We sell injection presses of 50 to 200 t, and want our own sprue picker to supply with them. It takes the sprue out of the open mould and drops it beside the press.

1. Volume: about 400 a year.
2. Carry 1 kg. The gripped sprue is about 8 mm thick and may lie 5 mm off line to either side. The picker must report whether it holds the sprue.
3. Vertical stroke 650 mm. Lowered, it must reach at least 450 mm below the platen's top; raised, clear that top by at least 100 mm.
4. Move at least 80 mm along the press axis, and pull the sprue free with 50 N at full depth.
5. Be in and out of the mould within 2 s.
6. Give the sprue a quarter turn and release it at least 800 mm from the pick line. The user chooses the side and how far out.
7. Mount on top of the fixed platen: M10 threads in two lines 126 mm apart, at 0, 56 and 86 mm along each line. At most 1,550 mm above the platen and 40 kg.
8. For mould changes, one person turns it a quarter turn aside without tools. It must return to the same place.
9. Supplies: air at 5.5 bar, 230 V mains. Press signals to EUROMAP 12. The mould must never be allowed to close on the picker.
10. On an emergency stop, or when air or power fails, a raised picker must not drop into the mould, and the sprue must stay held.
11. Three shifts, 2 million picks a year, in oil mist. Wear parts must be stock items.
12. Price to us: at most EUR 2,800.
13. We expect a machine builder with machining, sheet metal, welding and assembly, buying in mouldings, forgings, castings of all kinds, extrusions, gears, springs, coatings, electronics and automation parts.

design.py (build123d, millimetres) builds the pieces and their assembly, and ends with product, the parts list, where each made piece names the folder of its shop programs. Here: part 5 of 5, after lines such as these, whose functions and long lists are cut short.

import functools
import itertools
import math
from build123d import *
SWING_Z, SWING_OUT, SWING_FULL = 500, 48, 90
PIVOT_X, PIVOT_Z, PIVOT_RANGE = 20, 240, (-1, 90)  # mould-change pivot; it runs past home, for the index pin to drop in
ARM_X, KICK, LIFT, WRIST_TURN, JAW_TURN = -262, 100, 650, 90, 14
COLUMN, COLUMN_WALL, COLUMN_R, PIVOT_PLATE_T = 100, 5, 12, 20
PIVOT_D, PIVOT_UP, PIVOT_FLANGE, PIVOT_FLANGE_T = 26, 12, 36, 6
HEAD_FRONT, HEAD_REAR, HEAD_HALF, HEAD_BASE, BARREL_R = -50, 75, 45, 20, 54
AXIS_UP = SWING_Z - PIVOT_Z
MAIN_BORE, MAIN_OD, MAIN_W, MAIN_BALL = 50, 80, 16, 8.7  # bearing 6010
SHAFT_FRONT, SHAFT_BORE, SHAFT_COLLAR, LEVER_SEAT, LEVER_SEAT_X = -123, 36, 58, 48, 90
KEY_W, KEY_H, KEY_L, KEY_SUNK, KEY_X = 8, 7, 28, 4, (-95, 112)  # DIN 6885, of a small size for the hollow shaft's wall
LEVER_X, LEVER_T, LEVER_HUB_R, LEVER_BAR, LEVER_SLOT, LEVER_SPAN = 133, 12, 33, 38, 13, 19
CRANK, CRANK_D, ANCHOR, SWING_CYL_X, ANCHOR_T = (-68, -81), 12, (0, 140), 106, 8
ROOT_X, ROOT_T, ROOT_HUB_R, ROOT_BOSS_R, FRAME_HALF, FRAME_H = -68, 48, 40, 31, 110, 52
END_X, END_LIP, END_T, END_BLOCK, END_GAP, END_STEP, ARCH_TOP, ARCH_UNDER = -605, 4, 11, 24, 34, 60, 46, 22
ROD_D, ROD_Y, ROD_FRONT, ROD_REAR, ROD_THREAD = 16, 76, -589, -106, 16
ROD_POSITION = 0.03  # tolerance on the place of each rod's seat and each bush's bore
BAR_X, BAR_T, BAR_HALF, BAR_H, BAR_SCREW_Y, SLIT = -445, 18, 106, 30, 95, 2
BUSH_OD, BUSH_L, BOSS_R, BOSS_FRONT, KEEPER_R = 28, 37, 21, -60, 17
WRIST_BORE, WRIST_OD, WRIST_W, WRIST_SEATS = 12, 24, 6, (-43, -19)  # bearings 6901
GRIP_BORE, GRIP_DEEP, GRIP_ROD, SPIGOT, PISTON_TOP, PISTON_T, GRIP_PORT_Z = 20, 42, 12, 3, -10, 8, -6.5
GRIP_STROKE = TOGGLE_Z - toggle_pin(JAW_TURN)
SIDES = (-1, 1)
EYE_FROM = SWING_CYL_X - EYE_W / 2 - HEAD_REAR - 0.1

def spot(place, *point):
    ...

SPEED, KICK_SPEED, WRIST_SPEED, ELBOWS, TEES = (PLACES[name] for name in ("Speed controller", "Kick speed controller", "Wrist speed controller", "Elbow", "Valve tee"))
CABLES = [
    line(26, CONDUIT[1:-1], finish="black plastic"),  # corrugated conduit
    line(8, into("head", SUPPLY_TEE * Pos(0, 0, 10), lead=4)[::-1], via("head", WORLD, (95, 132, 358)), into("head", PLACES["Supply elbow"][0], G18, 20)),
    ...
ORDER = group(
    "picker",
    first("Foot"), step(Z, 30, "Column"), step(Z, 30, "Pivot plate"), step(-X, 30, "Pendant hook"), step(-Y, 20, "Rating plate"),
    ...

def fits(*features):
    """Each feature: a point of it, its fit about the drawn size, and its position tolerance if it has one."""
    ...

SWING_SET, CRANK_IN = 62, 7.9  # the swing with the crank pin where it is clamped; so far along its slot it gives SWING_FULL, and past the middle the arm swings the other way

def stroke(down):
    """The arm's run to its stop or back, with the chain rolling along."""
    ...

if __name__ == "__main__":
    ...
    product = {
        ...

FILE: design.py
        # Electrics
        # 230 V, 0.3 A: mains socket - fuse in the live core - two-pole power switch - supply. The earth wire ends on its own stud in the box's back, and goes on to the supply and the cover.
        # Each live and neutral core runs in an insulating sleeve from end to end; the sleeves aren't drawn.
        # 24 V, 1.1 A from the supply to the board (J1), fused there; 5 V, 0.05 A from the board's regulator for the controller.
        # The stop button (J2), the pendant's stop (J6), the press's emergency stop and its gate switch (J5) lie in series in the 24 V of all valve coils and permit relays.
        # Second contacts of the button and of the pendant's stop lie in the press's own stop loop (J5).
        # On a stop the four valves spring to their closed middle, so every axis halts and the jaws keep the sprue; the dump valve shuts off the supply and vents the manifold, the drop lock sets and the permits drop.
        # A valve's push buttons then vent its cylinder, and the axis can be moved by hand. To start, the controller sets the valves first and then the dump valve, which fills the cylinders slowly.
        # Two coils each for lift, kick, grip and swing, 42 mA and one on at a time, and the dump valve's, 105 mA: transistors Q11 to Q19, plugs J11 to J15. Permit relays K1 to K3: Q20 to Q22. Buzzer: Q1, J3. Pilot lamp: J4.
        # The valves' leads end in JST PH plugs, the supply's in JST XA and all others in JST XH: no coil can be plugged past the stop circuit, nor the supply past the fuse
        # "Mould may close" passes K1 and K4 in series; K4 is fed by the arm-up or the swing-out switch itself, not by the controller.
        # The controller looks for each position switch to go off as its axis leaves it; if one sticks, it holds K1 off and stops the picker.
        # Swing in, swing out, arm up, kick, wrist and sprue held: inputs J21 to J26. The press socket carries the EUROMAP 12 signals that a sprue picker uses, on 15 pins; an adapter cable to the standard plug comes with the picker
        # The hand pendant is a unit of its own that plugs in under the box; nothing runs without it
        # Air, 0.55 MPa: filter-regulator - dump valve - tee - manifold - valves for lift, kick, grip and swing. The tee's branch feeds the drop lock. The wrist is teed into the swing's lines, and has its own throttles.
        # The jaws' air passes a check valve on the grip valve, piloted from that valve's other port. After a stop its button vents the jaws.
        "cables": CABLES,

        "tolerances": {
            "Head": fits(((HEAD_FRONT + MAIN_W / 2, 0, AXIS_UP), "H7"), ((PIVOT_X, 0, 2), "H7")),
            "Pivot plate": fits(((PIVOT_X, 0, -PIVOT_PLATE_T / 2), "H7")),
            "Pivot bush": fits(((PIVOT_D / 2, 0, -PIVOT_PLATE_T / 2), "js7")),
            "Swing shaft": fits(((MAIN_BORE / 2, 0, KEY_X[0]), "h6"), ((MAIN_BORE / 2, 0, HEAD_FRONT + MAIN_W / 2), [-0.008, 0.008]),  # 50 k6
                                ((MAIN_BORE / 2, 0, 0), "js6"), ((LEVER_SEAT / 2, 0, KEY_X[1]), "js7")),
            "Swing lever": fits(((KEY_X[1] - LEVER_X, 0, 0), "H7")),
            "Anchor plate": fits(((ANCHOR_T / 2, ANCHOR[0], ANCHOR[1] - PIVOT_Z), "H7")),
            "Anchor boss": fits(((0, 0, (EYE_FROM - ANCHOR_T) / 2), "H7")),
            "Frame root": fits(((-ROOT_T / 2, 0, 0), "H6"), *[((5 - ROOT_T, s * ROD_Y, 0), "H7", ROD_POSITION) for s in SIDES]),
            "End plate": fits(*[((END_BLOCK - 4, s * ROD_Y, 0), "H7", ROD_POSITION) for s in SIDES]),
            "Cross bar": fits(*[((BAR_T / 2, s * ROD_Y, 0), "H7", ROD_POSITION) for s in SIDES]),
            "Carriage": fits(*[((BOSS_FRONT + BUSH_L / 2, s * ROD_Y, 0), "H7", ROD_POSITION) for s in SIDES]),
            "Wrist housing": fits(((0, 0, WRIST_SEATS[0] + WRIST_W), "H7")),
            "Wrist pinion": fits(((WRIST_BORE / 2, 0, WRIST_SEATS[1]), "h6")),
            "Gripper body": fits(((0, 0, -GRIP_DEEP / 2), "H8")),
        },
        "order": ORDER,
        "show": [
            {"move": {"swing": -SWING_OUT, "swing setting": 0}, "seconds": 0.7},
            {"move": {"kick": KICK}, "seconds": 0.4},
            *stroke(True),
            {"move": {"kick": 0}, "seconds": 0.4},
            {"move": {"grip": GRIP_STROKE}, "seconds": 0.3},
            {"move": {"kick": KICK}, "seconds": 0.4},
            *stroke(False),
            {"move": {"swing": SWING_SET - SWING_OUT, "wrist": WRIST_TURN}, "seconds": 0.9},
            *stroke(True),
            {"move": {"grip": 0}, "seconds": 0.3},
            *stroke(False),
            {"move": {"swing": -SWING_OUT, "wrist": 0}, "seconds": 0.9},
        ],
        "spec": {"grams": 35000, "volts": 230, "watts": 25,
                 "flows": [{"of": "air", "bar": 5.5, "in": spot(ELBOWS[1], 0, 0, 2), "out": spot(ELBOWS[2], 0, 0, 2), "bore": 2}]},
    }
